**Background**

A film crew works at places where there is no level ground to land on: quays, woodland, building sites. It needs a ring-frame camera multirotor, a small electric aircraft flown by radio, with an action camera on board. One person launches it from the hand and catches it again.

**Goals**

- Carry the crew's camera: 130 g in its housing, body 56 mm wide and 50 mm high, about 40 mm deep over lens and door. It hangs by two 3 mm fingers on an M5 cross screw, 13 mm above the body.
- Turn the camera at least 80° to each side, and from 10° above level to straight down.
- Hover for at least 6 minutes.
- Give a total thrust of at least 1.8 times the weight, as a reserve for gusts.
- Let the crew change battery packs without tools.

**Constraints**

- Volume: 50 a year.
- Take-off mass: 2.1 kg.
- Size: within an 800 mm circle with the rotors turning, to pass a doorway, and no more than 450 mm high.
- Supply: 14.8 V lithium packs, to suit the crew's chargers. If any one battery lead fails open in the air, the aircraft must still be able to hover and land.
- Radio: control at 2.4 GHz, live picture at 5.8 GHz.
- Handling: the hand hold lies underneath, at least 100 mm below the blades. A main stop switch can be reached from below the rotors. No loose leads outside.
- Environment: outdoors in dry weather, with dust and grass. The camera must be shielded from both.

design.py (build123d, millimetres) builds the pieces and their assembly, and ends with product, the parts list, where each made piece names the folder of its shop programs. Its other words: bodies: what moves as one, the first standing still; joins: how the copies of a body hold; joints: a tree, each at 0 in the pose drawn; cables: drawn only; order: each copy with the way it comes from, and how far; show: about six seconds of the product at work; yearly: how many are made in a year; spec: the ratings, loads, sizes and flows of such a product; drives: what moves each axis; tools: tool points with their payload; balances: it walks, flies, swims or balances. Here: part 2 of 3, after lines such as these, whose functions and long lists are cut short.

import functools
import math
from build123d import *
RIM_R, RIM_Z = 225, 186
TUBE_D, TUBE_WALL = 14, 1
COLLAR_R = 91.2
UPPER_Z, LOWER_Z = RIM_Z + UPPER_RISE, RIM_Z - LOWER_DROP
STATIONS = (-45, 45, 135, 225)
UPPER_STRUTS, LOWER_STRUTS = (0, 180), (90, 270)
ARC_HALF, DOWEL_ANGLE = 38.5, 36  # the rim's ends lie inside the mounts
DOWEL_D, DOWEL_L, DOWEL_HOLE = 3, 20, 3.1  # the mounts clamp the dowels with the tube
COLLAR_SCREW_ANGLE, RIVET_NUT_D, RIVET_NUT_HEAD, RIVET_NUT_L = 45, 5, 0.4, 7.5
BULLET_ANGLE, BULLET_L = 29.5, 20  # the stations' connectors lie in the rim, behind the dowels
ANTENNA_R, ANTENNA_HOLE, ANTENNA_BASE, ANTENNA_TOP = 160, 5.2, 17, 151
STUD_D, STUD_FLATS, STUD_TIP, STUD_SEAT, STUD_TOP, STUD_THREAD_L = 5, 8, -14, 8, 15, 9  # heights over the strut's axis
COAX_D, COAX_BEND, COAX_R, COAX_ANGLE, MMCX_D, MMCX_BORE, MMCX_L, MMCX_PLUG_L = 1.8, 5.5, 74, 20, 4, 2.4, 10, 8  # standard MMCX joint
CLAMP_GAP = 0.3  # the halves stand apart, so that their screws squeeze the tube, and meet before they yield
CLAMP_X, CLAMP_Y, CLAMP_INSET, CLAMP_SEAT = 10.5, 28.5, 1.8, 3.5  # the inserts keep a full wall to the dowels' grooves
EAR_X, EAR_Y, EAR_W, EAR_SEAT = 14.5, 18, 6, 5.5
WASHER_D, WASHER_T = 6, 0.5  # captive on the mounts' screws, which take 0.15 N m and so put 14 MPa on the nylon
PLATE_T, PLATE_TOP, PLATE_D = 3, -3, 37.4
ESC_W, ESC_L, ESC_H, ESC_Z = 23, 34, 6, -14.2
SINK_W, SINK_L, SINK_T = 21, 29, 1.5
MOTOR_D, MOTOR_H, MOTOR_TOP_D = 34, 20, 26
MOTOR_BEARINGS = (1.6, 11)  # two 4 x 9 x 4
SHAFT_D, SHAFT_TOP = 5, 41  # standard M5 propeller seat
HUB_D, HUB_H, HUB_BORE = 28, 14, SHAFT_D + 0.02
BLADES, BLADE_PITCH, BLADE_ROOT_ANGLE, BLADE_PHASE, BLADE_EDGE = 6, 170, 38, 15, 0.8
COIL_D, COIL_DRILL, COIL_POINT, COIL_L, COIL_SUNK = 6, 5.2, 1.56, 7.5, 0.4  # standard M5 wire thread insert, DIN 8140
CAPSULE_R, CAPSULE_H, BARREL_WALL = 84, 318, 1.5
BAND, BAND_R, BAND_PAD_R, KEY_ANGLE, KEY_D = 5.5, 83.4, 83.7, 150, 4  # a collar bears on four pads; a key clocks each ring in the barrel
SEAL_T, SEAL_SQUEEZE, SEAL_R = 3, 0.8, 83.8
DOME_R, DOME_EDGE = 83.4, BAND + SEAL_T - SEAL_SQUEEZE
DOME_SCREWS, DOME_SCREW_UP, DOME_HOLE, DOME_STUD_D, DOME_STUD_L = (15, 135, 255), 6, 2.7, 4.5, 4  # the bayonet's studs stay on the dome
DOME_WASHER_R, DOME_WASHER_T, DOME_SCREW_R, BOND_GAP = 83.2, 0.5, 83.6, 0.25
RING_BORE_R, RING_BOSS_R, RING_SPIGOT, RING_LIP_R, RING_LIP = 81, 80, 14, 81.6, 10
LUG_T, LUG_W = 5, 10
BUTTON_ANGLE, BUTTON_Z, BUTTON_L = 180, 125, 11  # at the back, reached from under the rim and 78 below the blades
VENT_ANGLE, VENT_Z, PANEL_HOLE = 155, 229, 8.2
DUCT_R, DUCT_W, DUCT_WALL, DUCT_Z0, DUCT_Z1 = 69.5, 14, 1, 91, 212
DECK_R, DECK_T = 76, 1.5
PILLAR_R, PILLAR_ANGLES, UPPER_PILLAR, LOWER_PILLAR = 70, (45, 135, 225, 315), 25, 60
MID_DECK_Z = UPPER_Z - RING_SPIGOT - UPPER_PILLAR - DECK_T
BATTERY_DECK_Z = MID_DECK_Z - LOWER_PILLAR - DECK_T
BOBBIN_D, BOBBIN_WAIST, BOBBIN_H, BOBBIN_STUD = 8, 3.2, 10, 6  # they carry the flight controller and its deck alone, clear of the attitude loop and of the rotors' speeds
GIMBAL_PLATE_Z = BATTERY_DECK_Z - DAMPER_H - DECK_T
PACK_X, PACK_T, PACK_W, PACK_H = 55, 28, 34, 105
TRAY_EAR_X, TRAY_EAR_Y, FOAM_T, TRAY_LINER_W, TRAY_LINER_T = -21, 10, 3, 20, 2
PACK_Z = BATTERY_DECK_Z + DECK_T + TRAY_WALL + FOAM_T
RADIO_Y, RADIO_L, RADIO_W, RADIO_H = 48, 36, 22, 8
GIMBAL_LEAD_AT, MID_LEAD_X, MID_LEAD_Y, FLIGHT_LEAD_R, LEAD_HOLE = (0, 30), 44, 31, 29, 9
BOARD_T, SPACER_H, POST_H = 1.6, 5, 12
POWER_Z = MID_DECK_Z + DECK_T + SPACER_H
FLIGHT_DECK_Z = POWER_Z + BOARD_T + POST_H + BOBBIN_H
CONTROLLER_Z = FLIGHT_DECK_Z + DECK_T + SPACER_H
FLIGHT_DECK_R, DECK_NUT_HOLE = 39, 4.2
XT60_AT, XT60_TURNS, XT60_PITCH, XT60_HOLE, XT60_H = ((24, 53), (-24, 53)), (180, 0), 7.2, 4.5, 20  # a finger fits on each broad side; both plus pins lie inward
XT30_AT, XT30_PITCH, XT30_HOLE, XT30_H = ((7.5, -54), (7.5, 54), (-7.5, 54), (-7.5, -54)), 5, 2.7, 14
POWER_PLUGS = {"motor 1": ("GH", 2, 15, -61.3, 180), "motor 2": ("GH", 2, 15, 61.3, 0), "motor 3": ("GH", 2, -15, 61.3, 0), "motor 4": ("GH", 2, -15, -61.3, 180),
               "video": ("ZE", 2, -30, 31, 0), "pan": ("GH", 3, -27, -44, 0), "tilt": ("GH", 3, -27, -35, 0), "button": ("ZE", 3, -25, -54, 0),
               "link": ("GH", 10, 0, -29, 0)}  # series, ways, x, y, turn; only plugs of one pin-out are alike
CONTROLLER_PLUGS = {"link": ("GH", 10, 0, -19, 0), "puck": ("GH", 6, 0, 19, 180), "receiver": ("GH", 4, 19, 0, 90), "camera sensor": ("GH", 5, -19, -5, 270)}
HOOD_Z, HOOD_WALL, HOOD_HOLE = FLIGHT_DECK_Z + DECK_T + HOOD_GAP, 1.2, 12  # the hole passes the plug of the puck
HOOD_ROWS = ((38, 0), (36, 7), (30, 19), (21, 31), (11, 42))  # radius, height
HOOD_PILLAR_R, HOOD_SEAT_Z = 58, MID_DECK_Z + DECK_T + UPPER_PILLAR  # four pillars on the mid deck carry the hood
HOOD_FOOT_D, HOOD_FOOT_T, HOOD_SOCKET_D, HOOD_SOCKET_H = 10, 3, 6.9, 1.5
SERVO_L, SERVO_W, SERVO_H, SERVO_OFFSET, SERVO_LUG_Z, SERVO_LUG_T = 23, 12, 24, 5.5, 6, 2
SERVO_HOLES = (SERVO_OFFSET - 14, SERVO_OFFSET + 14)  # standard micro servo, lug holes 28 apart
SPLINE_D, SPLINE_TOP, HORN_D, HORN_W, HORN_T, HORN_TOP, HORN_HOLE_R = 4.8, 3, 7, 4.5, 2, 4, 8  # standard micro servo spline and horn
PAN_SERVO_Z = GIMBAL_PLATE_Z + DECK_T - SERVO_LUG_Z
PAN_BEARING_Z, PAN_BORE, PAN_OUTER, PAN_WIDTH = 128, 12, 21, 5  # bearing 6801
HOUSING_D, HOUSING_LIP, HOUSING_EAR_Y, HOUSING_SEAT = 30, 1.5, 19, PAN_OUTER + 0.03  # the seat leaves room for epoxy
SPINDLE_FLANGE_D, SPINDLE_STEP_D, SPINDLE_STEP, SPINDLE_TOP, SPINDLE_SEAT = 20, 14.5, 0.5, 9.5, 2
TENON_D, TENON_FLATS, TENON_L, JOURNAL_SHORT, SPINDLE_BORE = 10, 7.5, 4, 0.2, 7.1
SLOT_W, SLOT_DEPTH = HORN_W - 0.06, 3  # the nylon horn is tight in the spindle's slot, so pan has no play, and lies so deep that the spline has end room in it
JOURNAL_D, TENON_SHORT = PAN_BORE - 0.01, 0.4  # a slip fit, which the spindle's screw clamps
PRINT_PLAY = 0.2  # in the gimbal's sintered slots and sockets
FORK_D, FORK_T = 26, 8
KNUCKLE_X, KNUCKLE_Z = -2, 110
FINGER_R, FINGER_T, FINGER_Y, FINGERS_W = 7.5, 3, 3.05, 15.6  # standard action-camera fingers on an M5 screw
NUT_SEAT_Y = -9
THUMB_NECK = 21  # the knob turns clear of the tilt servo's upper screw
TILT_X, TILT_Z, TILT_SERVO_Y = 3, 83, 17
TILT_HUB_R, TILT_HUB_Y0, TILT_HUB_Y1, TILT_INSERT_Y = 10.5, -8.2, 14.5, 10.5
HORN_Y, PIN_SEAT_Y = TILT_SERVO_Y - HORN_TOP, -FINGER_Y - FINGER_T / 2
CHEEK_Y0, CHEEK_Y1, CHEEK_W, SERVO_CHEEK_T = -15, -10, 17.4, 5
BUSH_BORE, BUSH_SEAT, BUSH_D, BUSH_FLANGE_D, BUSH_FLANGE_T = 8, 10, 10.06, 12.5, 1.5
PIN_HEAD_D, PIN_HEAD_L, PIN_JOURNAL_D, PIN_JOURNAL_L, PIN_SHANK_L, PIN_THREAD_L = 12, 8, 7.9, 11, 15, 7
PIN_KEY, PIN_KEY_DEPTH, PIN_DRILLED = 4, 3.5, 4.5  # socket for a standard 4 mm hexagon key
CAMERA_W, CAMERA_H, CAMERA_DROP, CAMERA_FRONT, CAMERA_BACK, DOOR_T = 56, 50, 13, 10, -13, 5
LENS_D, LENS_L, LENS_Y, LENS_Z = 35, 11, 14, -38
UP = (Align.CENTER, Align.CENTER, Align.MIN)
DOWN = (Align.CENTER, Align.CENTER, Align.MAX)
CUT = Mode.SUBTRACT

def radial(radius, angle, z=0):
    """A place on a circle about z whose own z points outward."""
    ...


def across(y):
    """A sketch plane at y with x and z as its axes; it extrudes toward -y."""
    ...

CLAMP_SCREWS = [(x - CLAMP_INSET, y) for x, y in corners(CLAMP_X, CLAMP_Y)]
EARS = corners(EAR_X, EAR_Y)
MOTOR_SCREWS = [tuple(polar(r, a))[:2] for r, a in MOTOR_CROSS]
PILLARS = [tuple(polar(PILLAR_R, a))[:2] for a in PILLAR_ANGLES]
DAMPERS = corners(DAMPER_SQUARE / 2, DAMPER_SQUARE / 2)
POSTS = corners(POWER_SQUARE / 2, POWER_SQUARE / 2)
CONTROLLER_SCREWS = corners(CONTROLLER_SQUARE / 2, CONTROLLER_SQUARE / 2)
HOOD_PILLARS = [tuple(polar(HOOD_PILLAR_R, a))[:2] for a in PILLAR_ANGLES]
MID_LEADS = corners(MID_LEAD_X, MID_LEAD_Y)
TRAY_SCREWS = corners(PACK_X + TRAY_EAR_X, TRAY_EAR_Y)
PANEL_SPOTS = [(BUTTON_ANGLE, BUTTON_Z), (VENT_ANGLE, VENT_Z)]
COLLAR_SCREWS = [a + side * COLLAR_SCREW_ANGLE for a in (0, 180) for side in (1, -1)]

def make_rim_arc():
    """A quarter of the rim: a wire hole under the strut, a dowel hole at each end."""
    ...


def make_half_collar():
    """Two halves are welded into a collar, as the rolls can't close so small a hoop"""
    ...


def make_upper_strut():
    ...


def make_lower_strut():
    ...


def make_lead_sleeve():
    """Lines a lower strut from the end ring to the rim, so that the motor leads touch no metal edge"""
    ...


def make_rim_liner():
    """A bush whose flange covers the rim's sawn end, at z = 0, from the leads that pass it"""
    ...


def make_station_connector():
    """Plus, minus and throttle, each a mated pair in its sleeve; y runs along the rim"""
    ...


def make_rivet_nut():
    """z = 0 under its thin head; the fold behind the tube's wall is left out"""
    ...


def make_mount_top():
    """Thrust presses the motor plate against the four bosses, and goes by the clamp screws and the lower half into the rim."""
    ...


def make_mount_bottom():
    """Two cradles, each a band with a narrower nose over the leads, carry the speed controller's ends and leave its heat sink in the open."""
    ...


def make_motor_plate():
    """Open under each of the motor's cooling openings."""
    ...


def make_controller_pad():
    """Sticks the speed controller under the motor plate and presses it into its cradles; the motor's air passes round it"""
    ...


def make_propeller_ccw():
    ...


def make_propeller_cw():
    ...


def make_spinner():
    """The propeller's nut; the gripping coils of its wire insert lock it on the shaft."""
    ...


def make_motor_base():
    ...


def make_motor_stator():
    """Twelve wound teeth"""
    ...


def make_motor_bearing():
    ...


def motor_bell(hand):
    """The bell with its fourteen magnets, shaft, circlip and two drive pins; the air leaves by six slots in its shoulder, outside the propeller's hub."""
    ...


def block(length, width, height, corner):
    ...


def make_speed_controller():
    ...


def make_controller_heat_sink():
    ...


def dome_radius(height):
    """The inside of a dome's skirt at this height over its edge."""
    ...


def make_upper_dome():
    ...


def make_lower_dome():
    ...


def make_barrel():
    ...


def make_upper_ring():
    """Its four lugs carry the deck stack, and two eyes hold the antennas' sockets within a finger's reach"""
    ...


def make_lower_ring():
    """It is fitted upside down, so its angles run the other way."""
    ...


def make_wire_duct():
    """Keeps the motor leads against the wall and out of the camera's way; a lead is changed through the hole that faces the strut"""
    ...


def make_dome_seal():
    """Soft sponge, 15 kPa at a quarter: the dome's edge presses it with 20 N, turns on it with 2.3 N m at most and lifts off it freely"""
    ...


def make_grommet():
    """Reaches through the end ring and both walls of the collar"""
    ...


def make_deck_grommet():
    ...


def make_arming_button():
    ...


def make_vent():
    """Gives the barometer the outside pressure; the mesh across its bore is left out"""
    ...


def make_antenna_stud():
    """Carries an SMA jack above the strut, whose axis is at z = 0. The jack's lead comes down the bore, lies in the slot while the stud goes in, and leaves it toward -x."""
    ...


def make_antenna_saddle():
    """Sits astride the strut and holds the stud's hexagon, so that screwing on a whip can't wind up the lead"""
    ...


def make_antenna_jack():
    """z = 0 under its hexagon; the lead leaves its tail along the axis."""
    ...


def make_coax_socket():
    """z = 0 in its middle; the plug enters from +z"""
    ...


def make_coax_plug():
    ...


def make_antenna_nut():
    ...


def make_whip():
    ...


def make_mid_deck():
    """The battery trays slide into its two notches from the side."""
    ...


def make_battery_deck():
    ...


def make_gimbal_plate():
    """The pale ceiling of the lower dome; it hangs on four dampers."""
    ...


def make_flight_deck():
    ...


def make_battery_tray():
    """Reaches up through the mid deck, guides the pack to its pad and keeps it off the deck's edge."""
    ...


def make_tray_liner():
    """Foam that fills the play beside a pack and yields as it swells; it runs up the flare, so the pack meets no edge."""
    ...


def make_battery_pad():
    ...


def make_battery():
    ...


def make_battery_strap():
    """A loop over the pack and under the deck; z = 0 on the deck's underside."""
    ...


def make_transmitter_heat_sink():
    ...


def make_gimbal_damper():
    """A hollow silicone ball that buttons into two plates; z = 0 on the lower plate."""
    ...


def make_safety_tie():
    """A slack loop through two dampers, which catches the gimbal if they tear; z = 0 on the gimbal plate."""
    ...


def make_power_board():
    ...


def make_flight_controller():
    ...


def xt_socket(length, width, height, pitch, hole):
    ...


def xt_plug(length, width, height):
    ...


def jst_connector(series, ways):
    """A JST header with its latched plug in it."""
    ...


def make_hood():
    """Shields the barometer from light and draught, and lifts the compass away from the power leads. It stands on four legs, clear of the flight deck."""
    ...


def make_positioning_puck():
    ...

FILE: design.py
# ======== Gimbal ========

def make_servo_case():
    with BuildPart() as case:
        with BuildSketch(Plane.XY.offset(-SERVO_H)):
            with Locations((SERVO_OFFSET, 0)):
                RectangleRounded(SERVO_L, SERVO_W, 1.5)
        extrude(amount=SERVO_H - 3)
        with BuildSketch(Plane.XY.offset(-SERVO_LUG_Z)):
            with Locations((SERVO_OFFSET, 0)):
                RectangleRounded(SERVO_L + 10, SERVO_W - 1, 5)
            with Locations(*[(x, 0) for x in SERVO_HOLES]):
                Circle(1.2, mode=CUT)
        extrude(amount=-SERVO_LUG_T)
        Cylinder(SERVO_W / 2 - 0.2, 3, align=DOWN)
        with Locations((6, 0, -0.5)):
            Cylinder(2.7, 3, align=DOWN)
        Cylinder(2.42, 4, align=DOWN, mode=CUT)
    return case.part


def make_servo_output():
    """The splined output shaft, tapped M2; the teeth are left out"""
    with BuildPart() as output:
        with Locations((0, 0, SPLINE_TOP)):
            Cylinder(SPLINE_D / 2, SPLINE_TOP + 4, align=DOWN)
            Cylinder(1, SPLINE_TOP + 3, align=DOWN, mode=CUT)
    return output.part


def make_servo_horn():
    with BuildPart() as horn:
        with BuildSketch(Plane.XY.offset(HORN_TOP)):
            SlotCenterToCenter(2 * HORN_HOLE_R, HORN_W)
            with PolarLocations(HORN_HOLE_R, 2):
                Circle(1.15, mode=CUT)
        extrude(amount=-HORN_T)
        with Locations((0, 0, HORN_TOP)):
            Cylinder(HORN_D / 2, HORN_TOP - 0.5, align=DOWN)
        Cylinder(SPLINE_D / 2 - 0.02, SPLINE_TOP, align=UP, mode=CUT)
        Cylinder(1.1, HORN_TOP, align=UP, mode=CUT)
    return horn.part


def make_pan_housing():
    """z = 0 is the shoulder that the bearing's outer ring stands on."""
    top, seat = GIMBAL_PLATE_Z - PAN_BEARING_Z, HOUSING_SEAT / 2
    with BuildPart() as housing:
        with BuildSketch(Plane.XZ):
            Polygon((9.4, -HOUSING_LIP), (HOUSING_D / 2 - 2, -HOUSING_LIP), (HOUSING_D / 2, 0.5), (HOUSING_D / 2, top), (PAN_OUTER / 2 + 1, top), (PAN_OUTER / 2 + 1, PAN_WIDTH + 1),
                    (seat, PAN_WIDTH), (seat, 0), (9.4, 0), align=None)
        revolve(axis=Axis.Z)
        with BuildSketch(Plane.XY.offset(top)):
            SlotCenterToCenter(2 * HOUSING_EAR_Y, 9, rotation=90)
            Circle(HOUSING_D / 2 - 1, mode=CUT)
            with Locations((0, HOUSING_EAR_Y), (0, -HOUSING_EAR_Y)):
                Circle(2, mode=CUT)
        extrude(amount=-6)
        with Locations((-HOUSING_D / 2, 0, top)):
            Box(HOUSING_D / 2, SERVO_W + 1, 2.5, align=DOWN, mode=CUT)
    return housing.part


def make_pan_spindle():
    """Hangs on the bearing's inner ring; the horn is pressed into its slot, and its flats drive the fork. z = 0 under the bearing"""
    flange = PAN_WIDTH + SPINDLE_STEP
    with BuildPart() as spindle:
        with BuildSketch(Plane.XZ):
            Polygon((1.7, -TENON_L), (TENON_D / 2 - 0.4, -TENON_L), (TENON_D / 2, 0.4 - TENON_L), (TENON_D / 2, JOURNAL_SHORT), (JOURNAL_D / 2 - 0.3, JOURNAL_SHORT), (JOURNAL_D / 2, JOURNAL_SHORT + 0.3),
                    (JOURNAL_D / 2, PAN_WIDTH), (SPINDLE_STEP_D / 2, PAN_WIDTH), (SPINDLE_STEP_D / 2, flange), (SPINDLE_FLANGE_D / 2, flange), (SPINDLE_FLANGE_D / 2, SPINDLE_TOP),
                    (SPINDLE_BORE / 2, SPINDLE_TOP), (SPINDLE_BORE / 2, SPINDLE_SEAT), (1.7, SPINDLE_SEAT), align=None)
        revolve(axis=Axis.Z)
        with Locations((0, TENON_FLATS / 2 + 2, JOURNAL_SHORT), (0, -TENON_FLATS / 2 - 2, JOURNAL_SHORT)):
            Box(TENON_D, 4, TENON_L + 1, align=DOWN, mode=CUT)
        with Locations((0, 0, SPINDLE_TOP)):
            Box(SPINDLE_FLANGE_D + 1, SLOT_W, SLOT_DEPTH, align=DOWN, mode=CUT)
    return spindle.part


def finger(x, z, reach, grow=0):
    """The side view of a finger: round about its screw, straight for reach upward (or downward, if negative)."""
    with BuildSketch() as outline:
        with Locations((x, z)):
            Circle(FINGER_R + grow)
        with Locations((x, z + reach / 2)):
            Rectangle(2 * (FINGER_R + grow), abs(reach))
    return outline.sketch


def make_pan_fork():
    """z = 0 is the face that clamps the bearing's inner ring."""
    z = KNUCKLE_Z - PAN_BEARING_Z
    prongs = finger(KNUCKLE_X, z, FINGER_R + 2)
    with BuildPart() as fork:
        with Locations((0, 0, -2)):
            Cylinder(FORK_D / 2, FORK_T, align=DOWN)
        fillet(fork.edges().filter_by(GeomType.CIRCLE), 1)
        Cylinder(SPINDLE_STEP_D / 2, 2, align=DOWN)
        extrude(across(FINGERS_W / 2) * prongs, amount=FINGERS_W)
        with BuildSketch(across(-FINGERS_W / 2)):
            with Locations((KNUCKLE_X, z)):
                Circle(6.3)
        extrude(amount=3.7)
        for y in (FINGER_Y, -FINGER_Y):
            with Locations((KNUCKLE_X, y, -2 - FORK_T)):
                Box(2 * FINGER_R + 2, FINGER_T + PRINT_PLAY, 2 * FINGER_R + 2, align=DOWN, mode=CUT)
        with BuildSketch(across(NUT_SEAT_Y)):
            with Locations((KNUCKLE_X, z)):
                RegularPolygon(4 + PRINT_PLAY / 2, 6, major_radius=False)
        extrude(amount=4, mode=CUT)
        with Locations((KNUCKLE_X, 0, z)):
            Cylinder(2.65, 30, rotation=(90, 0, 0), mode=CUT)
        with BuildSketch():
            Circle((TENON_D + PRINT_PLAY) / 2)
            Rectangle(2 * TENON_D, TENON_FLATS + PRINT_PLAY, mode=Mode.INTERSECT)
        extrude(amount=-TENON_L - TENON_SHORT, mode=CUT)
        Cylinder(2, TENON_L + 5, align=DOWN, mode=CUT)
    return fork.part


def make_tilt_arm():
    """Two fingers, a bridge, a cheek for the idler bush and a cheek for the servo. The origin lies on the tilt axis."""
    x, z = KNUCKLE_X - TILT_X, KNUCKLE_Z - TILT_Z
    low, high, seat = TILT_HUB_R + 0.7, z - FINGER_R - 0.5, TILT_SERVO_Y + SERVO_LUG_Z
    with BuildPart() as arm:
        with BuildSketch(across(seat - SERVO_CHEEK_T)):
            with Locations((0, (low + high) / 2)):
                RectangleRounded(CHEEK_W, high - low, 1.5)
        extrude(amount=seat - SERVO_CHEEK_T - CHEEK_Y1)
        with BuildSketch(across(CHEEK_Y1)):
            Circle(CHEEK_W / 2)
            with Locations((0, high / 2 - 0.75)):
                RectangleRounded(CHEEK_W, high + 1.5, 1.5)
            Circle(BUSH_SEAT / 2, mode=CUT)
        extrude(amount=CHEEK_Y1 - CHEEK_Y0)
        with BuildSketch(across(seat)):
            with Locations((0, SERVO_OFFSET)):
                RectangleRounded(CHEEK_W, SERVO_L + 11, 7.5)
            with Locations((0, (low + high) / 2)):
                RectangleRounded(CHEEK_W, high - low, 1.5)
            with Locations(*[(0, at) for at in SERVO_HOLES]):
                Circle(0.85, mode=CUT)
        extrude(amount=SERVO_CHEEK_T)
        with BuildSketch(across(seat)):
            with Locations((0, SERVO_OFFSET)):
                RectangleRounded(SERVO_W + 0.4, SERVO_L + 0.4, 1.5)
        extrude(amount=SERVO_CHEEK_T, mode=CUT)
        with Locations((0, seat, SERVO_HOLES[1])):
            Cylinder(0.85, 12, rotation=(90, 0, 0), mode=CUT)
        for y in (FINGER_Y, -FINGER_Y):
            with BuildSketch(across(y + FINGER_T / 2)):
                with Locations((x, z)):
                    Circle(FINGER_R)
                with Locations((0, high - 1)):
                    Rectangle(CHEEK_W - 3, 1)
                make_hull()
                with Locations((x, z)):
                    Circle(2.65, mode=CUT)
            extrude(amount=FINGER_T)
    return arm.part


def make_tilt_hub():
    """Two screws hold the horn in its slot. The pin's shoulder reaches through the near wall and clamps the camera's fingers against the other two."""
    slot = finger(0, 0, -TILT_HUB_R - 1, PRINT_PLAY / 2)
    with BuildPart() as hub:
        with BuildSketch(across(TILT_HUB_Y1)):
            Circle(TILT_HUB_R)
            Circle(2.65, mode=CUT)
        extrude(amount=TILT_HUB_Y1 - TILT_HUB_Y0)
        chamfer(hub.edges().filter_by(GeomType.CIRCLE).group_by(SortBy.RADIUS)[-1], 0.5)
        for y in (FINGER_Y, -FINGER_Y):
            extrude(across(y + FINGER_T / 2) * slot, amount=FINGER_T + PRINT_PLAY, mode=CUT)
        with BuildSketch(across(PIN_SEAT_Y)):
            Circle((PIN_JOURNAL_D + PRINT_PLAY) / 2)
        extrude(amount=PIN_SEAT_Y - TILT_HUB_Y0, mode=CUT)
        with BuildSketch(across(TILT_HUB_Y1)):
            Circle((HORN_D + PRINT_PLAY) / 2)
            Rectangle(HORN_W + PRINT_PLAY, 2 * TILT_HUB_R + 1)
        extrude(amount=TILT_HUB_Y1 - HORN_Y, mode=CUT)
        with BuildSketch(across(HORN_Y)):
            Circle(3)
        extrude(amount=HORN_Y - TILT_INSERT_Y + 5, mode=CUT)
        with BuildSketch(across(HORN_Y)), GridLocations(0, 2 * HORN_HOLE_R, 1, 2):
            Circle(0.85)
        extrude(amount=6, mode=CUT)
    return hub.part


def make_idler_bush():
    length = CHEEK_Y1 - CHEEK_Y0
    with BuildPart() as bush:
        with BuildSketch(Plane.XZ):
            Polygon((BUSH_BORE / 2, -BUSH_FLANGE_T), (BUSH_FLANGE_D / 2, -BUSH_FLANGE_T), (BUSH_FLANGE_D / 2, 0), (BUSH_D / 2, 0), (BUSH_D / 2, length - 0.3), (BUSH_D / 2 - 0.3, length), (BUSH_BORE / 2, length), align=None)
        revolve(axis=Axis.Z)
    return bush.part


def make_tilt_pin():
    """Clamps the camera in the hub and runs in the idler bush. z = 0 is its shoulder, and the M5 end points to +z."""
    head, back = PIN_HEAD_D / 2, -PIN_JOURNAL_L - PIN_HEAD_L
    with BuildPart() as pin:
        with BuildSketch(Plane.XZ):
            Polygon((0, back), (head - 1, back), (head, back + 1), (head, -PIN_JOURNAL_L - 0.5), (head - 0.5, -PIN_JOURNAL_L), (PIN_JOURNAL_D / 2, -PIN_JOURNAL_L), (PIN_JOURNAL_D / 2, -0.3),
                    (PIN_JOURNAL_D / 2 - 0.3, 0), (2.5, 0), (2.5, PIN_SHANK_L - 0.6), (1.9, PIN_SHANK_L), (0, PIN_SHANK_L), align=None)
        revolve(axis=Axis.Z)
        with Locations((0, 0, back)):
            Cylinder(PIN_KEY / 2 - 0.05, PIN_DRILLED, align=UP, mode=CUT)
        with BuildSketch(Plane.XY.offset(back)):
            RegularPolygon(PIN_KEY / 2 + 0.03, 6, major_radius=False)
        extrude(amount=PIN_KEY_DEPTH, mode=CUT)
    return pin.part


def make_thumb_screw():
    with BuildPart() as screw:
        with BuildSketch(Plane.XY.offset(THUMB_NECK)):
            Circle(8.5)
            with PolarLocations(10.5, 6):
                Circle(3, mode=CUT)
        extrude(amount=7)
        Cylinder(3.5, THUMB_NECK, align=UP)
        Cylinder(2.5, 22, align=DOWN)
    return screw.part


def camera_slab(x, length, grow=0):
    with BuildPart() as slab:
        with BuildSketch(Plane.YZ.offset(x)):
            with Locations((0, -CAMERA_DROP - CAMERA_H / 2)):
                RectangleRounded(CAMERA_W + grow, CAMERA_H + grow, 7)
        extrude(amount=length)
    return slab.part


def make_camera():
    """An action camera in its housing, hanging upside down. The origin lies on the tilt axis."""
    body, prong = camera_slab(CAMERA_BACK, CAMERA_FRONT - CAMERA_BACK), finger(0, 0, -CAMERA_DROP - 1)
    with BuildPart() as camera:
        add(body)
        fillet(camera.edges().group_by(Axis.X)[-1], 3)
        for y in (FINGER_Y, -FINGER_Y):
            extrude(across(y + FINGER_T / 2) * prong, amount=FINGER_T)
        Cylinder(2.65, 20, rotation=(90, 0, 0), mode=CUT)
        with BuildSketch(Plane.YZ.offset(CAMERA_FRONT)):
            with Locations((-14, -40)):
                RectangleRounded(14, 18, 1.5)  # display
        extrude(amount=-0.8, mode=CUT)
        with BuildSketch(Plane.YZ.offset(CAMERA_FRONT)):
            with Locations((-9, -22), (-1, -19)):
                Circle(2.8)  # buttons
        extrude(amount=2.5)
        with BuildSketch(across(-CAMERA_W / 2)):
            with Locations((-3, -36)):
                SlotOverall(22, 7, rotation=90)  # side door
            with Locations((-9.5, -34)):
                SlotOverall(9, 3, rotation=90)  # its catch
        extrude(amount=1)
    return camera.part


def make_camera_door():
    """The housing's back door with the latch that reaches over its lower face."""
    door = camera_slab(CAMERA_BACK - DOOR_T, DOOR_T, 1)
    with BuildPart() as back:
        add(door)
        fillet(back.edges().group_by(Axis.X)[0], 2)
        with BuildSketch(Plane.XY.offset(-CAMERA_DROP - CAMERA_H)):
            with Locations((-5, 0)):
                RectangleRounded(24, CAMERA_W - 14, 4)
        extrude(amount=-3)
        with BuildSketch(Plane.XY.offset(-CAMERA_DROP - CAMERA_H - 3)):
            with Locations((1, 0)):
                RectangleRounded(5, CAMERA_W - 28, 2)  # finger recess
        extrude(amount=1.5, mode=CUT)
    return back.part


def make_camera_lens():
    with BuildPart() as lens:
        Cylinder(LENS_D / 2, LENS_L, align=UP)
        fillet(lens.edges().sort_by(Axis.Z)[-1], 1.5)
        with Locations((0, 0, LENS_L)):
            Cylinder(LENS_D / 2 - 4, 0.8, align=DOWN, mode=CUT)
    return lens.part


# ======== Standard parts ========

CAP_HEADS = {2: (3.8, 1.5), 2.5: (4.5, 2), 3: (5.5, 2.5)}  # head, key
BUTTON_HEADS = {2.5: (4.7, 1.4, 1.5), 3: (5.7, 1.65, 2)}  # head, height, key
PAN_HEADS = {2.2: (4.2, 1.8), 2.9: (5.5, 2.4)}  # head, height


def cap_screw(d, length):
    head, key = CAP_HEADS[d]
    with BuildPart() as screw:
        Cylinder(head / 2, d, align=UP)
        Cylinder(d / 2, length, align=DOWN)
        with BuildSketch(Plane.XY.offset(d)):
            RegularPolygon(key / 2, 6, major_radius=False)
        extrude(amount=-0.55 * d, mode=CUT)
    return screw.part


def washer_screw(d, length):
    """A cap screw with its captive washer, which is drawn pressed flat; z = 0 under the washer."""
    plain = cap_screw(d, length)
    with BuildPart() as screw:
        with Locations((0, 0, WASHER_T)):
            add(plain)
        Cylinder(WASHER_D / 2, WASHER_T, align=UP)
    return screw.part


def button_screw(d, length):
    head, height, key = BUTTON_HEADS[d]
    with BuildPart() as screw:
        with BuildSketch(Plane.XZ):
            with BuildLine():
                Polyline((0.22 * head, height), (0, height), (0, -length), (d / 2, -length), (d / 2, 0), (head / 2, 0), (head / 2, 0.15 * height))
                RadiusArc((head / 2, 0.15 * height), (0.22 * head, height), -0.6 * head)
            make_face()
        revolve(axis=Axis.Z)
        with BuildSketch(Plane.XY.offset(height)):
            RegularPolygon(key / 2, 6, major_radius=False)
        extrude(amount=-0.6 * height, mode=CUT)
    return screw.part


def tapping_screw(d, length):
    head, height = PAN_HEADS[d]
    with BuildPart() as screw:
        with BuildSketch(Plane.XZ):
            Polygon((0, -length), (0.1 * d, -length), (d / 2, 0.8 * d - length), (d / 2, 0), (head / 2, 0), (head / 2, 0.6 * height), (0.33 * head, height), (0, height), align=None)
        revolve(axis=Axis.Z)
        with Locations((0, 0, height)), PolarLocations(0, 2, angular_range=180):
            Box(0.5 * head, 0.6, 0.5 * height, align=DOWN, mode=CUT)
    return screw.part


def sleeve(outside, bore, height, align=UP):
    with BuildPart() as part:
        Cylinder(outside / 2, height, align=align)
        Cylinder(bore / 2, height, align=align, mode=CUT)
    return part.part


def hex_nut(d, flats, height):
    with BuildPart() as nut:
        with BuildSketch():
            RegularPolygon(flats / 2, 6, major_radius=False)
            Circle(d / 2, mode=CUT)
        extrude(amount=height)
    return nut.part


def make_dome_nut():
    with BuildPart() as nut:
        Cylinder(3.8, 10, align=UP)
        fillet(nut.edges().sort_by(Axis.Z)[-1], 3.6)
        with BuildSketch():
            RegularPolygon(4, 6, major_radius=False)
        extrude(amount=4)
        Cylinder(2.5, 6, align=UP, mode=CUT)
    return nut.part


def pillar(length, stud=0):
    """An M3 hexagon pillar, tapped at z = 0; the other end is tapped too, or has a stud."""
    with BuildPart() as part:
        with BuildSketch():
            RegularPolygon(2.75, 6, major_radius=False)
        extrude(amount=length)
        Cylinder(1.5, 7, align=UP, mode=CUT)
        with Locations((0, 0, length)):
            if stud:
                Cylinder(1.5, stud, align=UP)
            else:
                Cylinder(1.5, 7, align=DOWN, mode=CUT)
    return part.part


def make_bobbin():
    """Two studded end plates with a waist of silicone between them."""
    rim, waist = BOBBIN_D / 2, BOBBIN_WAIST / 2
    half = [(0, -BOBBIN_STUD), (1.5, -BOBBIN_STUD), (1.5, 0), (rim, 0), (rim, 0.8), (waist + 0.6, 1.2), (waist, 2)]
    with BuildPart() as bobbin:
        with BuildSketch(Plane.XZ):
            Polygon(*half, *[(r, BOBBIN_H - z) for r, z in reversed(half)], align=None)
        revolve(axis=Axis.Z)
    return bobbin.part


def make_deck_nut():
    """Its knurled shank, 4.7 across the teeth, broaches itself into the laminate; the teeth are left out"""
    with BuildPart() as nut:
        Cylinder(2.8, 1.5, align=DOWN)
        Cylinder(DECK_NUT_HOLE / 2 + 0.02, DECK_T, align=UP)
        Cylinder(1.5, 4, mode=CUT)
    return nut.part


def make_dowel():
    with BuildPart() as dowel:
        Cylinder(DOWEL_D / 2, DOWEL_L, align=UP)
        chamfer(dowel.edges().filter_by(GeomType.CIRCLE), 0.3)
    return dowel.part


# ======== Places ========

FLIP = Rot(180, 0, 0)
MOUNTS = [Rot(0, 0, a) * Pos(RIM_R, 0, RIM_Z) for a in STATIONS]
DRIVES = [mount * Rot(0, 0, 180 * (k % 2 == 0)) for k, mount in enumerate(MOUNTS)]  # +y points to the strut that feeds it
MOTORS = [drive * Pos(0, 0, PLATE_TOP) for drive in DRIVES]
ROTORS = [mount * Pos(0, 0, PLATE_TOP) * Rot(0, 0, BLADE_PHASE) for mount in MOUNTS]
UPPER_FRAME = [Pos(0, 0, RIM_Z) * Rot(0, 0, a) for a in UPPER_STRUTS]
LOWER_FRAME = [Pos(0, 0, RIM_Z) * Rot(0, 0, a) * FLIP for a in LOWER_STRUTS]
ANTENNAS = [Rot(0, 0, a) * Pos(ANTENNA_R, 0, UPPER_Z) for a in UPPER_STRUTS]
XT60S = [Pos(x, y, POWER_Z + BOARD_T) * Rot(0, 0, turn) for (x, y), turn in zip(XT60_AT, XT60_TURNS)]
PACKS = [Rot(0, 0, a) * Pos(PACK_X, 0, 0) for a in (0, 180)]
COLLAR_SPOTS = [(a, z) for z in (UPPER_Z, LOWER_Z) for a in COLLAR_SCREWS]
GROMMET_SPOTS = [(a, UPPER_Z) for a in UPPER_STRUTS] + [(a, LOWER_Z) for a in LOWER_STRUTS]
RIM_ENDS = [(a + way * ARC_HALF, way) for a in UPPER_STRUTS + LOWER_STRUTS for way in (1, -1)]
BULLET_SPOTS = [(a + way * BULLET_ANGLE, way) for a in LOWER_STRUTS for way in (1, -1)]
DECK_GROMMETS = [(*GIMBAL_LEAD_AT, GIMBAL_PLATE_Z), (*GIMBAL_LEAD_AT, BATTERY_DECK_Z), *[(x, y, MID_DECK_Z) for x, y in MID_LEADS]]
DOME_SPOTS = [(a, z) for z in (UPPER_Z + DOME_EDGE + DOME_SCREW_UP, LOWER_Z - DOME_EDGE - DOME_SCREW_UP) for a in DOME_SCREWS]
PAN_SERVO = Pos(0, 0, PAN_SERVO_Z) * Rot(0, 180, 0)
PAN = Pos(0, 0, PAN_BEARING_Z)
PAN_HORN = PAN * Pos(0, 0, SPINDLE_TOP - SLOT_DEPTH + HORN_TOP) * Rot(0, 180, 0)
TILT = Pos(TILT_X, 0, TILT_Z)
TILT_SERVO = TILT * Plane(origin=(0, TILT_SERVO_Y, 0), x_dir=(0, 0, 1), z_dir=(0, -1, 0)).location
TO_LEFT, TO_RIGHT = Rot(-90, 0, 0), Rot(90, 0, 0)  # z along +y, z along -y
COAX_JOINTS = [Rot(0, 0, a + COAX_ANGLE) * Pos(COAX_R, 0, UPPER_Z) * TO_LEFT for a in UPPER_STRUTS]
SENSOR = TILT * Pos(CAMERA_BACK - DOOR_T, 10, -30) * Rot(0, -90, 0)
SIGNAL_PLUGS = [(f"{series}{ways}", Pos(x, y, z + BOARD_T) * Rot(0, 0, turn), board)
                for board, z, plugs in (("Power board-1", POWER_Z, POWER_PLUGS), ("Flight controller-1", CONTROLLER_Z, CONTROLLER_PLUGS)) for series, ways, x, y, turn in plugs.values()]
JST_KINDS = {f"{series}{ways}": (series, ways) for series, ways, *_ in (*POWER_PLUGS.values(), *CONTROLLER_PLUGS.values())}

if __name__ == "__main__":
    rim_arc, half_collar, upper_strut, lower_strut = make_rim_arc(), make_half_collar(), make_upper_strut(), make_lower_strut()
    mount_top, mount_bottom, motor_plate, controller_pad = make_mount_top(), make_mount_bottom(), make_motor_plate(), make_controller_pad()
    motor_base, motor_stator, motor_bearing, bell_ccw, bell_cw = make_motor_base(), make_motor_stator(), make_motor_bearing(), motor_bell("CCW"), motor_bell("CW")
    speed_controller, heat_sink, dowel, spinner = make_speed_controller(), make_controller_heat_sink(), make_dowel(), make_spinner()

    propeller_ccw, propeller_cw, coil = make_propeller_ccw(), make_propeller_cw(), sleeve(COIL_D, SHAFT_D, COIL_L)
    saddle, jack, coax_socket, coax_plug = make_antenna_saddle(), make_antenna_jack(), make_coax_socket(), make_coax_plug()
    tray_liner, damper, safety_tie, servo_horn = make_tray_liner(), make_gimbal_damper(), make_safety_tie(), make_servo_horn()
    duct, seal, grommet, stud, antenna_nut, whip = make_wire_duct(), make_dome_seal(), make_grommet(), make_antenna_stud(), make_antenna_nut(), make_whip()
    tray, battery_pad, battery, strap, bobbin = make_battery_tray(), make_battery_pad(), make_battery(), make_battery_strap(), make_bobbin()
    servo_case, servo_output, radio = make_servo_case(), make_servo_output(), block(RADIO_L, RADIO_W, RADIO_H, 2)
    xt60_socket, xt60_plug = xt_socket(15.5, 8.1, XT60_H, XT60_PITCH, XT60_HOLE), xt_plug(15.5, 8.1, XT60_H)
    xt30_socket, xt30_plug = xt_socket(10.2, 5.2, XT30_H, XT30_PITCH, XT30_HOLE), xt_plug(10.2, 5.2, XT30_H)
    jst = {kind: jst_connector(series, ways) for kind, (series, ways) in JST_KINDS.items()}
    upper_pillar, lower_pillar, post, spacer = pillar(UPPER_PILLAR, 6), pillar(LOWER_PILLAR), pillar(POST_H), sleeve(6, 3.2, SPACER_H)
    insert_25, insert_3 = sleeve(3.5, 2.5, 4, DOWN), sleeve(4, 3, 4, DOWN)
    nut_2, nut_3, deck_nut, panel_nut, rivet_nut = hex_nut(2, 4, 1.6), hex_nut(3, 5.5, 2.4), make_deck_nut(), hex_nut(8, 13, 4), make_rivet_nut()
    rim_liner, station_connector, dome_stud = make_rim_liner(), make_station_connector(), sleeve(DOME_STUD_D, 2.5, DOME_STUD_L, DOWN)
    lead_sleeve, deck_grommet, dome_washer, nylon_washer = make_lead_sleeve(), make_deck_grommet(), sleeve(5, 2.5, DOME_WASHER_T), sleeve(7, 3.2, 0.5)
    cap_2x6, cap_25x8, cap_25x12, cap_3x10 = cap_screw(2, 6), washer_screw(2.5, 8), washer_screw(2.5, 12), cap_screw(3, 10)
    button_25x6, button_3x5, button_3x6 = button_screw(2.5, 6), button_screw(3, 5), button_screw(3, 6)
    button_3x8, button_3x10, button_3x12 = button_screw(3, 8), button_screw(3, 10), button_screw(3, 12)
    tapping_22, tapping_29 = tapping_screw(2.2, 6.5), tapping_screw(2.9, 9.5)

    assembly = Compound(children=[
        *[place * rim_arc for place in UPPER_FRAME + LOWER_FRAME],  # Rim arc
        *[place * upper_strut for place in UPPER_FRAME],  # Upper strut
        *[place * lower_strut for place in LOWER_FRAME],  # Lower strut
        *[Pos(0, 0, z) * Rot(0, 0, a) * half_collar for a, z in GROMMET_SPOTS],  # Half collar
        Pos(0, 0, LOWER_Z + BAND) * make_barrel(),  # Barrel-1
        Pos(0, 0, UPPER_Z) * make_upper_ring(),  # Upper ring-1
        Pos(0, 0, LOWER_Z) * FLIP * make_lower_ring(),  # Lower ring-1
        Pos(0, 0, UPPER_Z + DOME_EDGE) * make_upper_dome(),  # Upper dome-1
        Pos(0, 0, LOWER_Z - DOME_EDGE) * Rot(0, 0, 2 * DOME_SCREWS[0]) * FLIP * make_lower_dome(),  # Lower dome-1
        *[Pos(0, 0, z) * seal for z in (UPPER_Z + BAND, LOWER_Z - BAND - SEAL_T)],  # Dome seal
        *[radial(dome_radius(DOME_SCREW_UP + DOME_STUD_D / 2), a, z) * dome_stud for a, z in DOME_SPOTS],  # Dome stud
        *[radial(DOME_WASHER_R, a, z) * dome_washer for a, z in DOME_SPOTS],  # Dome washer
        *[radial(DOME_SCREW_R, a, z) * button_25x6 for a, z in DOME_SPOTS],  # Dome screw
        *[radial(COLLAR_R - TUBE_D / 2 - 0.05, a, z) * rivet_nut for a, z in COLLAR_SPOTS],  # Rivet nut
        *[radial(RING_BOSS_R, a, z) * FLIP * nylon_washer for a, z in COLLAR_SPOTS],  # Collar washer
        *[radial(RING_BOSS_R - 0.5, a, z) * FLIP * button_3x12 for a, z in COLLAR_SPOTS],  # Collar screw
        *[radial(RING_BOSS_R, a, UPPER_Z) * grommet for a in UPPER_STRUTS],  # Grommet
        *[place * lead_sleeve for place in LOWER_FRAME],  # Lead sleeve
        *[Rot(0, 0, a) * Pos(RIM_R, 0, RIM_Z) * Rot(90 * way, 0, 0) * rim_liner for a, way in RIM_ENDS],  # Rim liner
        *[Rot(0, 0, a) * Pos(RIM_R, 0, RIM_Z) * station_connector for a, _ in BULLET_SPOTS],  # Station connector
        *[Rot(0, 0, a) * Pos(0, 0, DUCT_Z0) * duct for a in LOWER_STRUTS],  # Wire duct
        radial(CAPSULE_R, BUTTON_ANGLE, BUTTON_Z) * make_arming_button(),  # Arming button-1
        radial(CAPSULE_R, VENT_ANGLE, VENT_Z) * make_vent(),  # Vent-1
        *[radial(CAPSULE_R - BARREL_WALL - 4.26, a, z) * panel_nut for a, z in PANEL_SPOTS],  # Panel nut
        *[place * saddle for place in ANTENNAS],  # Antenna saddle
        *[place * stud for place in ANTENNAS],  # Antenna stud
        *[place * Pos(0, 0, STUD_TOP) * jack for place in ANTENNAS],  # Antenna jack
        *[place * coax_socket for place in COAX_JOINTS],  # Coax socket
        *[place * Pos(0, 0, MMCX_L / 2) * coax_plug for place in COAX_JOINTS],  # Coax plug
        *[place * Pos(0, 0, -TUBE_D / 2) * FLIP * antenna_nut for place in ANTENNAS],  # Antenna nut
        *[place * Pos(0, 0, ANTENNA_BASE) * whip for place in ANTENNAS],  # Whip

        *[place * mount_top for place in MOUNTS],  # Mount top
        *[place * mount_bottom for place in MOUNTS],  # Mount bottom
        *[radial(RIM_R - DOWEL_L / 2, a + way * (45 - DOWEL_ANGLE), RIM_Z) * dowel for a in STATIONS for way in (1, -1)],  # Rim dowel
        *[place * Pos(x, y, -CLAMP_GAP / 2) * insert_25 for place in MOUNTS for x, y in CLAMP_SCREWS],  # Mount insert
        *[place * Pos(x, y, CLAMP_SEAT) * cap_25x8 for place in MOUNTS for x, y in CLAMP_SCREWS],  # Clamp screw
        *[place * Pos(0, 0, -PLATE_T) * motor_plate for place in MOTORS],  # Motor plate
        *[place * Pos(x, y, EAR_SEAT) * cap_25x12 for place in MOUNTS for x, y in EARS],  # Plate screw
        *[place * Pos(x, y, -PLATE_T) * FLIP * button_3x6 for place in MOTORS for x, y in MOTOR_SCREWS],  # Motor screw
        *[place * motor_base for place in MOTORS],  # Motor base
        *[place * motor_stator for place in MOTORS],  # Motor stator
        *[place * Pos(0, 0, z) * motor_bearing for place in MOTORS for z in MOTOR_BEARINGS],  # Motor bearing
        *[place * bell_ccw for place in ROTORS[0::2]],  # Motor bell RH
        *[place * bell_cw for place in ROTORS[1::2]],  # Motor bell LH
        *[place * Pos(0, 0, ESC_Z) * speed_controller for place in DRIVES],  # Speed controller
        *[place * Pos(0, 0, ESC_Z - SINK_T) * heat_sink for place in DRIVES],  # Controller heat sink
        *[place * Pos(0, 0, ESC_Z + ESC_H) * controller_pad for place in DRIVES],  # Controller pad
        *[place * Pos(0, 0, MOTOR_H) * propeller_ccw for place in ROTORS[0::2]],  # Propeller CCW
        *[place * Pos(0, 0, MOTOR_H) * propeller_cw for place in ROTORS[1::2]],  # Propeller CW
        *[place * Pos(0, 0, MOTOR_H + HUB_H) * spinner for place in ROTORS[0::2]],  # Spinner RH
        *[place * Pos(0, 0, MOTOR_H + HUB_H) * spinner for place in ROTORS[1::2]],  # Spinner LH
        *[place * Pos(0, 0, MOTOR_H + HUB_H + COIL_SUNK) * coil for place in ROTORS[0::2]],  # Locking insert RH
        *[place * Pos(0, 0, MOTOR_H + HUB_H + COIL_SUNK) * coil for place in ROTORS[1::2]],  # Locking insert LH

        Pos(0, 0, MID_DECK_Z) * make_mid_deck(),  # Mid deck-1
        Pos(0, 0, BATTERY_DECK_Z) * make_battery_deck(),  # Battery deck-1
        *[Pos(x, y, UPPER_Z - RING_SPIGOT) * FLIP * upper_pillar for x, y in PILLARS],  # Upper pillar
        *[Pos(x, y, BATTERY_DECK_Z + DECK_T) * lower_pillar for x, y in PILLARS],  # Lower pillar
        *[Pos(x, y, UPPER_Z - RING_SPIGOT + LUG_T) * cap_3x10 for x, y in PILLARS],  # Stack screw
        *[Pos(x, y, BATTERY_DECK_Z) * FLIP * button_3x8 for x, y in PILLARS],  # Pillar screw
        *[place * Pos(0, 0, BATTERY_DECK_Z + DECK_T) * tray for place in PACKS],  # Battery tray
        *[place * Pos(0, 0, BATTERY_DECK_Z + DECK_T) * Rot(0, 0, a) * tray_liner for place in PACKS for a in (0, 180)],  # Tray liner
        *[Pos(x, y, BATTERY_DECK_Z) * FLIP * tapping_29 for x, y in TRAY_SCREWS],  # Tray screw
        *[place * Pos(0, 0, PACK_Z - FOAM_T) * battery_pad for place in PACKS],  # Battery pad
        *[place * Pos(0, 0, PACK_Z) * battery for place in PACKS],  # Battery
        *[place * Pos(0, 0, BATTERY_DECK_Z) * strap for place in PACKS],  # Battery strap
        Pos(0, -RADIO_Y, BATTERY_DECK_Z + DECK_T) * radio,  # Receiver-1
        Pos(0, RADIO_Y, BATTERY_DECK_Z + DECK_T) * radio,  # Video transmitter-1
        Pos(0, RADIO_Y, BATTERY_DECK_Z + DECK_T + RADIO_H) * make_transmitter_heat_sink(),  # Transmitter heat sink-1
        Pos(0, 0, POWER_Z) * make_power_board(),  # Power board-1
        Pos(0, 0, CONTROLLER_Z) * make_flight_controller(),  # Flight controller-1
        *[Pos(x, y, z - SPACER_H) * spacer for z, spots in ((POWER_Z, POSTS), (CONTROLLER_Z, CONTROLLER_SCREWS)) for x, y in spots],  # Board spacer
        *[Pos(x, y, MID_DECK_Z) * FLIP * button_3x12 for x, y in POSTS],  # Board screw
        *[Pos(x, y, CONTROLLER_Z + BOARD_T) * button_3x10 for x, y in CONTROLLER_SCREWS],  # Controller screw
        *[Pos(x, y, POWER_Z + BOARD_T) * post for x, y in POSTS],  # Board post
        *[Pos(x, y, FLIGHT_DECK_Z - BOBBIN_H) * bobbin for x, y in POSTS],  # Isolator
        *[Pos(x, y, FLIGHT_DECK_Z + DECK_T) * nut_3 for x, y in POSTS],  # Isolator nut
        *[Pos(x, y, GIMBAL_PLATE_Z + DECK_T) * damper for x, y in DAMPERS],  # Gimbal damper
        *[Pos(x, 0, GIMBAL_PLATE_Z + DECK_T) * safety_tie for x, _ in DAMPERS[:2]],  # Safety tie
        *[Pos(spot) * deck_grommet for spot in DECK_GROMMETS],  # Deck grommet
        Pos(0, 0, FLIGHT_DECK_Z) * make_flight_deck(),  # Flight deck-1
        *[Pos(x, y, z) * deck_nut for z, spots in ((FLIGHT_DECK_Z, CONTROLLER_SCREWS), (MID_DECK_Z, HOOD_PILLARS)) for x, y in spots],  # Deck nut
        *[Pos(x, y, HOOD_SEAT_Z) * FLIP * upper_pillar for x, y in HOOD_PILLARS],  # Hood pillar
        Pos(0, 0, HOOD_Z) * make_hood(),  # Hood-1
        *[Pos(x, y, HOOD_SEAT_Z + HOOD_FOOT_T) * button_3x8 for x, y in HOOD_PILLARS],  # Hood screw
        Pos(0, 0, HOOD_Z + HOOD_ROWS[-1][1]) * make_positioning_puck(),  # Positioning puck-1
        *[place * xt60_socket for place in XT60S],  # XT60 socket
        *[place * xt60_plug for place in XT60S],  # XT60 plug
        *[Pos(x, y, POWER_Z + BOARD_T) * xt30_socket for x, y in XT30_AT],  # XT30 socket
        *[Pos(x, y, POWER_Z + BOARD_T) * xt30_plug for x, y in XT30_AT],  # XT30 plug
        *[place * jst[kind] for kind, place, _ in SIGNAL_PLUGS if kind == "GH2"],  # GH2 connector
        *[place * jst[kind] for kind, place, _ in SIGNAL_PLUGS if kind == "GH3"],  # GH3 connector
        *[place * jst[kind] for kind, place, _ in SIGNAL_PLUGS if kind == "GH4"],  # GH4 connector
        *[place * jst[kind] for kind, place, _ in SIGNAL_PLUGS if kind == "GH5"],  # GH5 connector
        *[place * jst[kind] for kind, place, _ in SIGNAL_PLUGS if kind == "GH6"],  # GH6 connector
        *[place * jst[kind] for kind, place, _ in SIGNAL_PLUGS if kind == "GH10"],  # GH10 connector
        *[place * jst[kind] for kind, place, _ in SIGNAL_PLUGS if kind == "ZE2"],  # ZE2 connector
        *[place * jst[kind] for kind, place, _ in SIGNAL_PLUGS if kind == "ZE3"],  # ZE3 connector

        Pos(0, 0, GIMBAL_PLATE_Z) * make_gimbal_plate(),  # Gimbal plate-1
        PAN * make_pan_housing(),  # Pan housing-1
        *[Pos(0, y, GIMBAL_PLATE_Z) * insert_3 for y in (HOUSING_EAR_Y, -HOUSING_EAR_Y)],  # Gimbal insert
        PAN * Pos(0, 0, -TENON_L - TENON_SHORT) * insert_3,  # Gimbal insert-3
        *[Pos(0, y, GIMBAL_PLATE_Z + DECK_T) * button_3x5 for y in (HOUSING_EAR_Y, -HOUSING_EAR_Y)],  # Housing screw
        PAN * sleeve(PAN_OUTER, 15.2, PAN_WIDTH),  # Pan bearing outer-1
        PAN * sleeve(14.9, PAN_BORE, PAN_WIDTH),  # Pan bearing inner-1
        PAN * make_pan_spindle(),  # Pan spindle-1
        PAN * Pos(0, 0, SPINDLE_SEAT) * cap_3x10,  # Spindle screw-1
        PAN * make_pan_fork(),  # Pan fork-1
        *[place * servo_case for place in (PAN_SERVO, TILT_SERVO)],  # Servo case
        *[place * servo_output for place in (PAN_SERVO, TILT_SERVO)],  # Servo output
        *[place * servo_horn for place in (PAN_HORN, TILT_SERVO)],  # Servo horn
        *[TILT_SERVO * Pos(x, 0, HORN_TOP - HORN_T) * FLIP * tapping_22 for x in (HORN_HOLE_R, -HORN_HOLE_R)],  # Horn screw
        TILT_SERVO * Pos(0, 0, HORN_TOP) * cap_2x6,  # Spline screw-1
        *[PAN_SERVO * Pos(x, 0, -SERVO_LUG_Z - SERVO_LUG_T) * FLIP * cap_2x6 for x in SERVO_HOLES],  # Pan servo screw
        *[PAN_SERVO * Pos(x, 0, DECK_T - SERVO_LUG_Z) * Rot(0, 0, 30) * nut_2 for x in SERVO_HOLES],  # Pan servo nut
        *[TILT_SERVO * Pos(x, 0, -SERVO_LUG_Z - SERVO_LUG_T) * FLIP * tapping_22 for x in SERVO_HOLES],  # Tilt servo screw
        Pos(KNUCKLE_X, FINGERS_W / 2, KNUCKLE_Z) * TO_LEFT * make_thumb_screw(),  # Thumb screw-1
        Pos(KNUCKLE_X, NUT_SEAT_Y, KNUCKLE_Z) * TO_RIGHT * make_dome_nut(),  # Thumb nut-1
        TILT * make_tilt_arm(),  # Tilt arm-1
        TILT * Pos(0, CHEEK_Y1, 0) * TO_RIGHT * make_idler_bush(),  # Idler bush-1
        TILT * make_tilt_hub(),  # Tilt hub-1
        TILT * Pos(0, TILT_INSERT_Y, 0) * TO_LEFT * sleeve(6, 5, 5, DOWN),  # Hub insert-1
        TILT * Pos(0, PIN_SEAT_Y, 0) * TO_LEFT * make_tilt_pin(),  # Tilt pin-1
        TILT * make_camera(),  # Camera-1
        TILT * make_camera_door(),  # Camera door-1
        TILT * Pos(CAMERA_FRONT, LENS_Y, LENS_Z) * Rot(0, 90, 0) * make_camera_lens(),  # Camera lens-1
        SENSOR * block(15, 15, 3, 1.5),  # Camera sensor-1
    ])


# ======== Product ========

def made(folder, material, finish, **more):
    return {"folder": folder, "material": material, "finish": finish, **more}


def bought(name, finish, grams, **more):
    return {"bought": name, "finish": finish, "grams": grams, **more}


def thread(male, d, pitch, z0, z1, x=0, y=0):
    return {"male": male, "d": d, "pitch": pitch, "from": [x, y, z0], "to": [x, y, z1]}


def copies(piece, *numbers):
    return [f"{piece}-{n}" for n in numbers]


def four(piece, k=0):
    """The k-th set of four copies."""
    return copies(piece, *range(4 * k + 1, 4 * k + 5))


def put(names, way=None, travel=20, **more):
    step = {"put": [names] if isinstance(names, str) else names, **more}
    return {**step, "from": list(way), "travel": travel} if way else step


def group(name, *steps):
    return {"group": name, "steps": list(steps)}


TUBE, YELLOW, RED, GREY, WHITE = "aluminium 6063-T6", "#f2ee0a paint", "#e60d0d plastic", "#6b7380 plastic", "white plastic"
LAMINATE = "phenolic laminate"
MOTOR = "brushless outrunner motor 2808, open base and bell, 620 rpm/V, 14.8 V 20 A"
ESC = "brushless speed controller 30 A 14.8 V with current limit"
SERVO = "micro servo, metal gears, 180 degrees, 5 V 1 A 0.3 N m"
CAMERA = "action camera in its housing, 5 V 2 W, video out"
PROPELLER_THREAD = thread(True, SHAFT_D, 0.8, SHAFT_TOP, MOTOR_H + HUB_H - 2)
COIL_THREADS = [thread(True, COIL_D, 0.8, COIL_L, 0), thread(False, SHAFT_D, 0.8, 0, COIL_L)]
ABOVE, BELOW, LEFT, RIGHT = (0, 0, 1), (0, 0, -1), (0, 1, 0), (0, -1, 0)

pieces = {
    "Rim arc": made("rim_arc", TUBE, YELLOW),
    "Upper strut": made("upper_strut", TUBE, YELLOW),
    "Lower strut": made("lower_strut", TUBE, YELLOW),
    "Half collar": made("half_collar", TUBE, YELLOW),
    "Barrel": made("barrel", "ASA", WHITE),
    "Upper ring": made("upper_ring", "PA12", WHITE),
    "Lower ring": made("lower_ring", "PA12", WHITE),
    "Upper dome": made("upper_dome", "PC", "#aebfea clear"),
    "Lower dome": made("lower_dome", "PC", "#aebfea clear"),
    "Dome seal": made("dome_seal", "foam", "white rubber"),  # silicone sponge
    "Antenna stud": made("antenna_stud", "brass C360", "brass", threads=[thread(True, STUD_D, 0.8, STUD_TIP, STUD_TIP + STUD_THREAD_L)]),
    "Antenna saddle": made("antenna_saddle", "PA12", "#f2ee0a plastic"),
    "Wire duct": made("wire_duct", "PA12", WHITE),
    "Mount top": made("mount_top", "PA12", RED),
    "Mount bottom": made("mount_bottom", "PA12", RED),
    "Motor plate": made("motor_plate", "aluminium 6061-T6", "#7d7d72 aluminium", threads=[thread(False, 2.5, 0.45, PLATE_T, 0, x, y) for x, y in EARS]),
    "Controller pad": made("controller_pad", "foam", "grey rubber"),  # silicone sponge
    "Propeller CCW": made("propeller_ccw", "PA12", "black plastic"),
    "Propeller CW": made("propeller_cw", "PA12", "black plastic"),
    "Spinner RH": made("spinner_rh", "aluminium 6061-T6", "aluminium"),
    "Spinner LH": made("spinner_lh", "aluminium 6061-T6", "aluminium"),
    "Mid deck": made("mid_deck", LAMINATE, "light grey plastic"),
    "Battery deck": made("battery_deck", LAMINATE, "light grey plastic"),
    "Flight deck": made("flight_deck", LAMINATE, "light grey plastic"),
    "Gimbal plate": made("gimbal_plate", LAMINATE, "light grey plastic"),
    "Battery tray": made("battery_tray", "PA12", WHITE),
    "Battery pad": made("battery_pad", "foam", "black rubber"),
    "Hood": made("hood", "PA12", WHITE),
    "Power board": made("power_board", "FR4", "green plastic"),
    "Flight controller": made("flight_controller", "FR4", "green plastic"),
    "Pan housing": made("pan_housing", "PA12", GREY),
    "Pan spindle": made("pan_spindle", "aluminium 6061-T6", "aluminium"),
    "Pan fork": made("pan_fork", "PA12", GREY),
    "Tilt arm": made("tilt_arm", "PA12", GREY),
    "Tilt hub": made("tilt_hub", "PA12", GREY),
    "Idler bush": made("idler_bush", "acetal (POM)", WHITE),
    "Tilt pin": made("tilt_pin", "brass C360", "brass"),

    "Motor base": bought(MOTOR, "#6cbf2a paint", 8, threads=[thread(False, 3, 0.5, 0, 3.6, x, y) for x, y in MOTOR_SCREWS]),
    "Motor stator": bought(MOTOR, "copper", 27),
    "Motor bearing": bought(MOTOR, "steel", 1),
    "Motor bell RH": bought(MOTOR, "#6cbf2a paint", 23, threads=[PROPELLER_THREAD]),
    "Motor bell LH": bought(MOTOR, "#6cbf2a paint", 23, threads=[{**PROPELLER_THREAD, "left": True}]),
    "Locking insert RH": bought("screw-locking wire thread insert M5 x 7.5, DIN 8140-B", "stainless steel", 0.3, threads=COIL_THREADS),
    "Locking insert LH": bought("screw-locking wire thread insert M5 x 7.5, left-hand", "stainless steel", 0.3, threads=[{**t, "left": True} for t in COIL_THREADS]),
    "Speed controller": bought(ESC, "#e8342a plastic", 11),
    "Controller heat sink": bought(ESC, "#dedede paint", 3, material="aluminium"),
    "Servo case": bought(SERVO, "#59606b plastic", 15),
    "Servo output": bought(SERVO, "brass", 1, threads=[thread(False, 2, 0.4, SPLINE_TOP, -3)]),
    "Servo horn": bought("two-armed horn for a 4.8 mm servo spline", "black plastic", 0.3, material="PA6"),
    "Camera": bought(CAMERA, "#cfd6dc plastic", 105),
    "Camera door": bought(CAMERA, GREY, 15),
    "Camera lens": bought(CAMERA, "#7f8b96 plastic", 10),
    "Camera sensor": bought("inertial sensor module, I2C, 3.3 V", "black plastic", 2),
    "Positioning puck": bought("GNSS receiver with compass, 5 V 0.3 W", "#4a5566 plastic", 22),
    "Receiver": bought("radio control receiver 2.4 GHz with telemetry downlink, 5 V 0.3 W", "black plastic", 8),
    "Video transmitter": bought("video transmitter 5.8 GHz, 14.8 V 2 W, with 5 V camera supply", "aluminium", 12),
    "Transmitter heat sink": bought("finned heat sink 36 x 22 x 25, 11 K/W", "black aluminium", 15, material="aluminium"),
    "Battery": bought("lithium polymer flight pack 4S 14.8 V 1800 mAh 75C, 135 A", "#2b4a8c plastic", 195),
    "Tray liner": bought("self-adhesive foam tape 20 x 2 with slip film", "black rubber", 0.2, material="foam"),
    "Battery strap": bought("hook-and-loop strap 12 x 350", "black fabric", 3, material="fabric", flexible=True),
    "Arming button": bought("latching push button switch with lamp and panel seal, M8 x 1, 24 V 0.5 A", "steel", 4, threads=[thread(True, 8, 1, 0, -8)]),
    "Vent": bought("vent with water-repellent mesh of 50 rayl and panel seal, M8 x 1", WHITE, 1, threads=[thread(True, 8, 1, 0, -7)]),
    "Antenna jack": bought("straight SMA jack on an RG178 lead", "brass", 3, material="brass", threads=[thread(True, 6.35, 0.706, ANTENNA_BASE - STUD_TOP + 5, ANTENNA_BASE - STUD_TOP)]),
    "Coax socket": bought("MMCX cable socket", "brass", 0.6),
    "Coax plug": bought("MMCX cable plug", "brass", 0.5),
    "Antenna nut": bought("long cap nut M5, brass", "brass", 4, threads=[thread(False, 5, 0.8, 0, 9)]),
    "Whip": bought("whip antenna with SMA plug, 134 long", "black rubber", 7, threads=[thread(False, 6.35, 0.706, 0, 6)]),
    "XT60 socket": bought("XT60 board socket 60 A", "#e0b020 plastic", 3),
    "XT60 plug": bought("XT60 plug 60 A", "#e0b020 plastic", 3),
    "XT30 socket": bought("XT30 board socket 30 A", "#e0b020 plastic", 1),
    "XT30 plug": bought("XT30 plug 30 A", "#e0b020 plastic", 1),
    "Station connector": bought("2 mm bullet connectors 25 A, plus and minus opposed, with a two-pin signal plug", "black plastic", 2),
    **{f"{kind} connector": bought(f"JST {series} connector, {ways} ways, header and plug", WHITE, 0.3 if series == "GH" else 0.6) for kind, (series, ways) in JST_KINDS.items()},
    "Grommet": bought("sleeve grommet 8.5 x 7 x 20", "white rubber", 0.7, material="rubber"),
    "Deck grommet": bought("open grommet for a 9 mm hole in a 1.5 mm panel", "black rubber", 0.2, material="rubber"),
    "Lead sleeve": bought("neoprene sleeving, 7.6 bore, 205 long", "black rubber", 3.5, material="rubber"),
    "Rim liner": bought("slit flanged bush for a 12 mm bore", "black rubber", 0.2, material="rubber"),
    "Dome washer": bought("sealing washer 2.5 x 5 x 0.5", "white rubber", 0.01, material="silicone"),
    "Dome stud": bought("round spacer M2.5 x 4, tapped through, brass", "brass", 0.4, threads=[thread(False, 2.5, 0.45, 0, -DOME_STUD_L)]),
    **{name: bought(f"cap screw M2.5 x {length} with captive conical spring washer", "blackened steel", grams, threads=[thread(True, 2.5, 0.45, WASHER_T - length, -1)])
       for name, length, grams in (("Clamp screw", 8, 0.6), ("Plate screw", 12, 0.7))},
    "Gimbal damper": bought("gimbal damper ball, hollow silicone, 2 N/mm", "black rubber", 0.5, material="silicone"),
    "Safety tie": bought("cable tie 2.5 x 160", "black plastic", 0.4, material="PA6", flexible=True),
    "Rivet nut": bought("thin-head blind rivet nut M3, aluminium", "aluminium", 0.3, threads=[thread(False, 3, 0.5, 3, RIVET_NUT_L)]),
    "Deck nut": bought("broaching nut M3 for laminates, knurled shank", "steel", 0.3, threads=[thread(False, 3, 0.5, DECK_T, -1.5)]),
    "Isolator": bought("waisted vibration isolator 8 x 10, silicone 60 Shore A, 5.4 N/mm along and 0.6 across, two studs M3 x 6", "black rubber", 1.4,
                       threads=[thread(True, 3, 0.5, -BOBBIN_STUD, 0), thread(True, 3, 0.5, BOBBIN_H + BOBBIN_STUD, BOBBIN_H)]),
    **{name: bought("hexagon pillar M3 x 25, male-female, aluminium", "aluminium", 1.7, threads=[thread(False, 3, 0.5, 0, 7), thread(True, 3, 0.5, UPPER_PILLAR + 6, UPPER_PILLAR)])
       for name in ("Upper pillar", "Hood pillar")},
    "Lower pillar": bought("hexagon pillar M3 x 60, female-female, aluminium", "aluminium", 4, threads=[thread(False, 3, 0.5, 0, 7), thread(False, 3, 0.5, LOWER_PILLAR, LOWER_PILLAR - 7)]),
    "Board post": bought("hexagon pillar M3 x 12, tapped through, aluminium", "aluminium", 0.6, threads=[thread(False, 3, 0.5, 0, POST_H)]),
    "Board spacer": bought("nylon spacer 6 x 3.2 x 5", WHITE, 0.1, material="PA6"),
    "Thumb screw": bought("action-camera thumb screw M5 x 22, long neck", GREY, 5, threads=[thread(True, 5, 0.8, -22, -10)]),
    "Thumb nut": {"bought": "DIN1587 M5", "finish": "brass"},
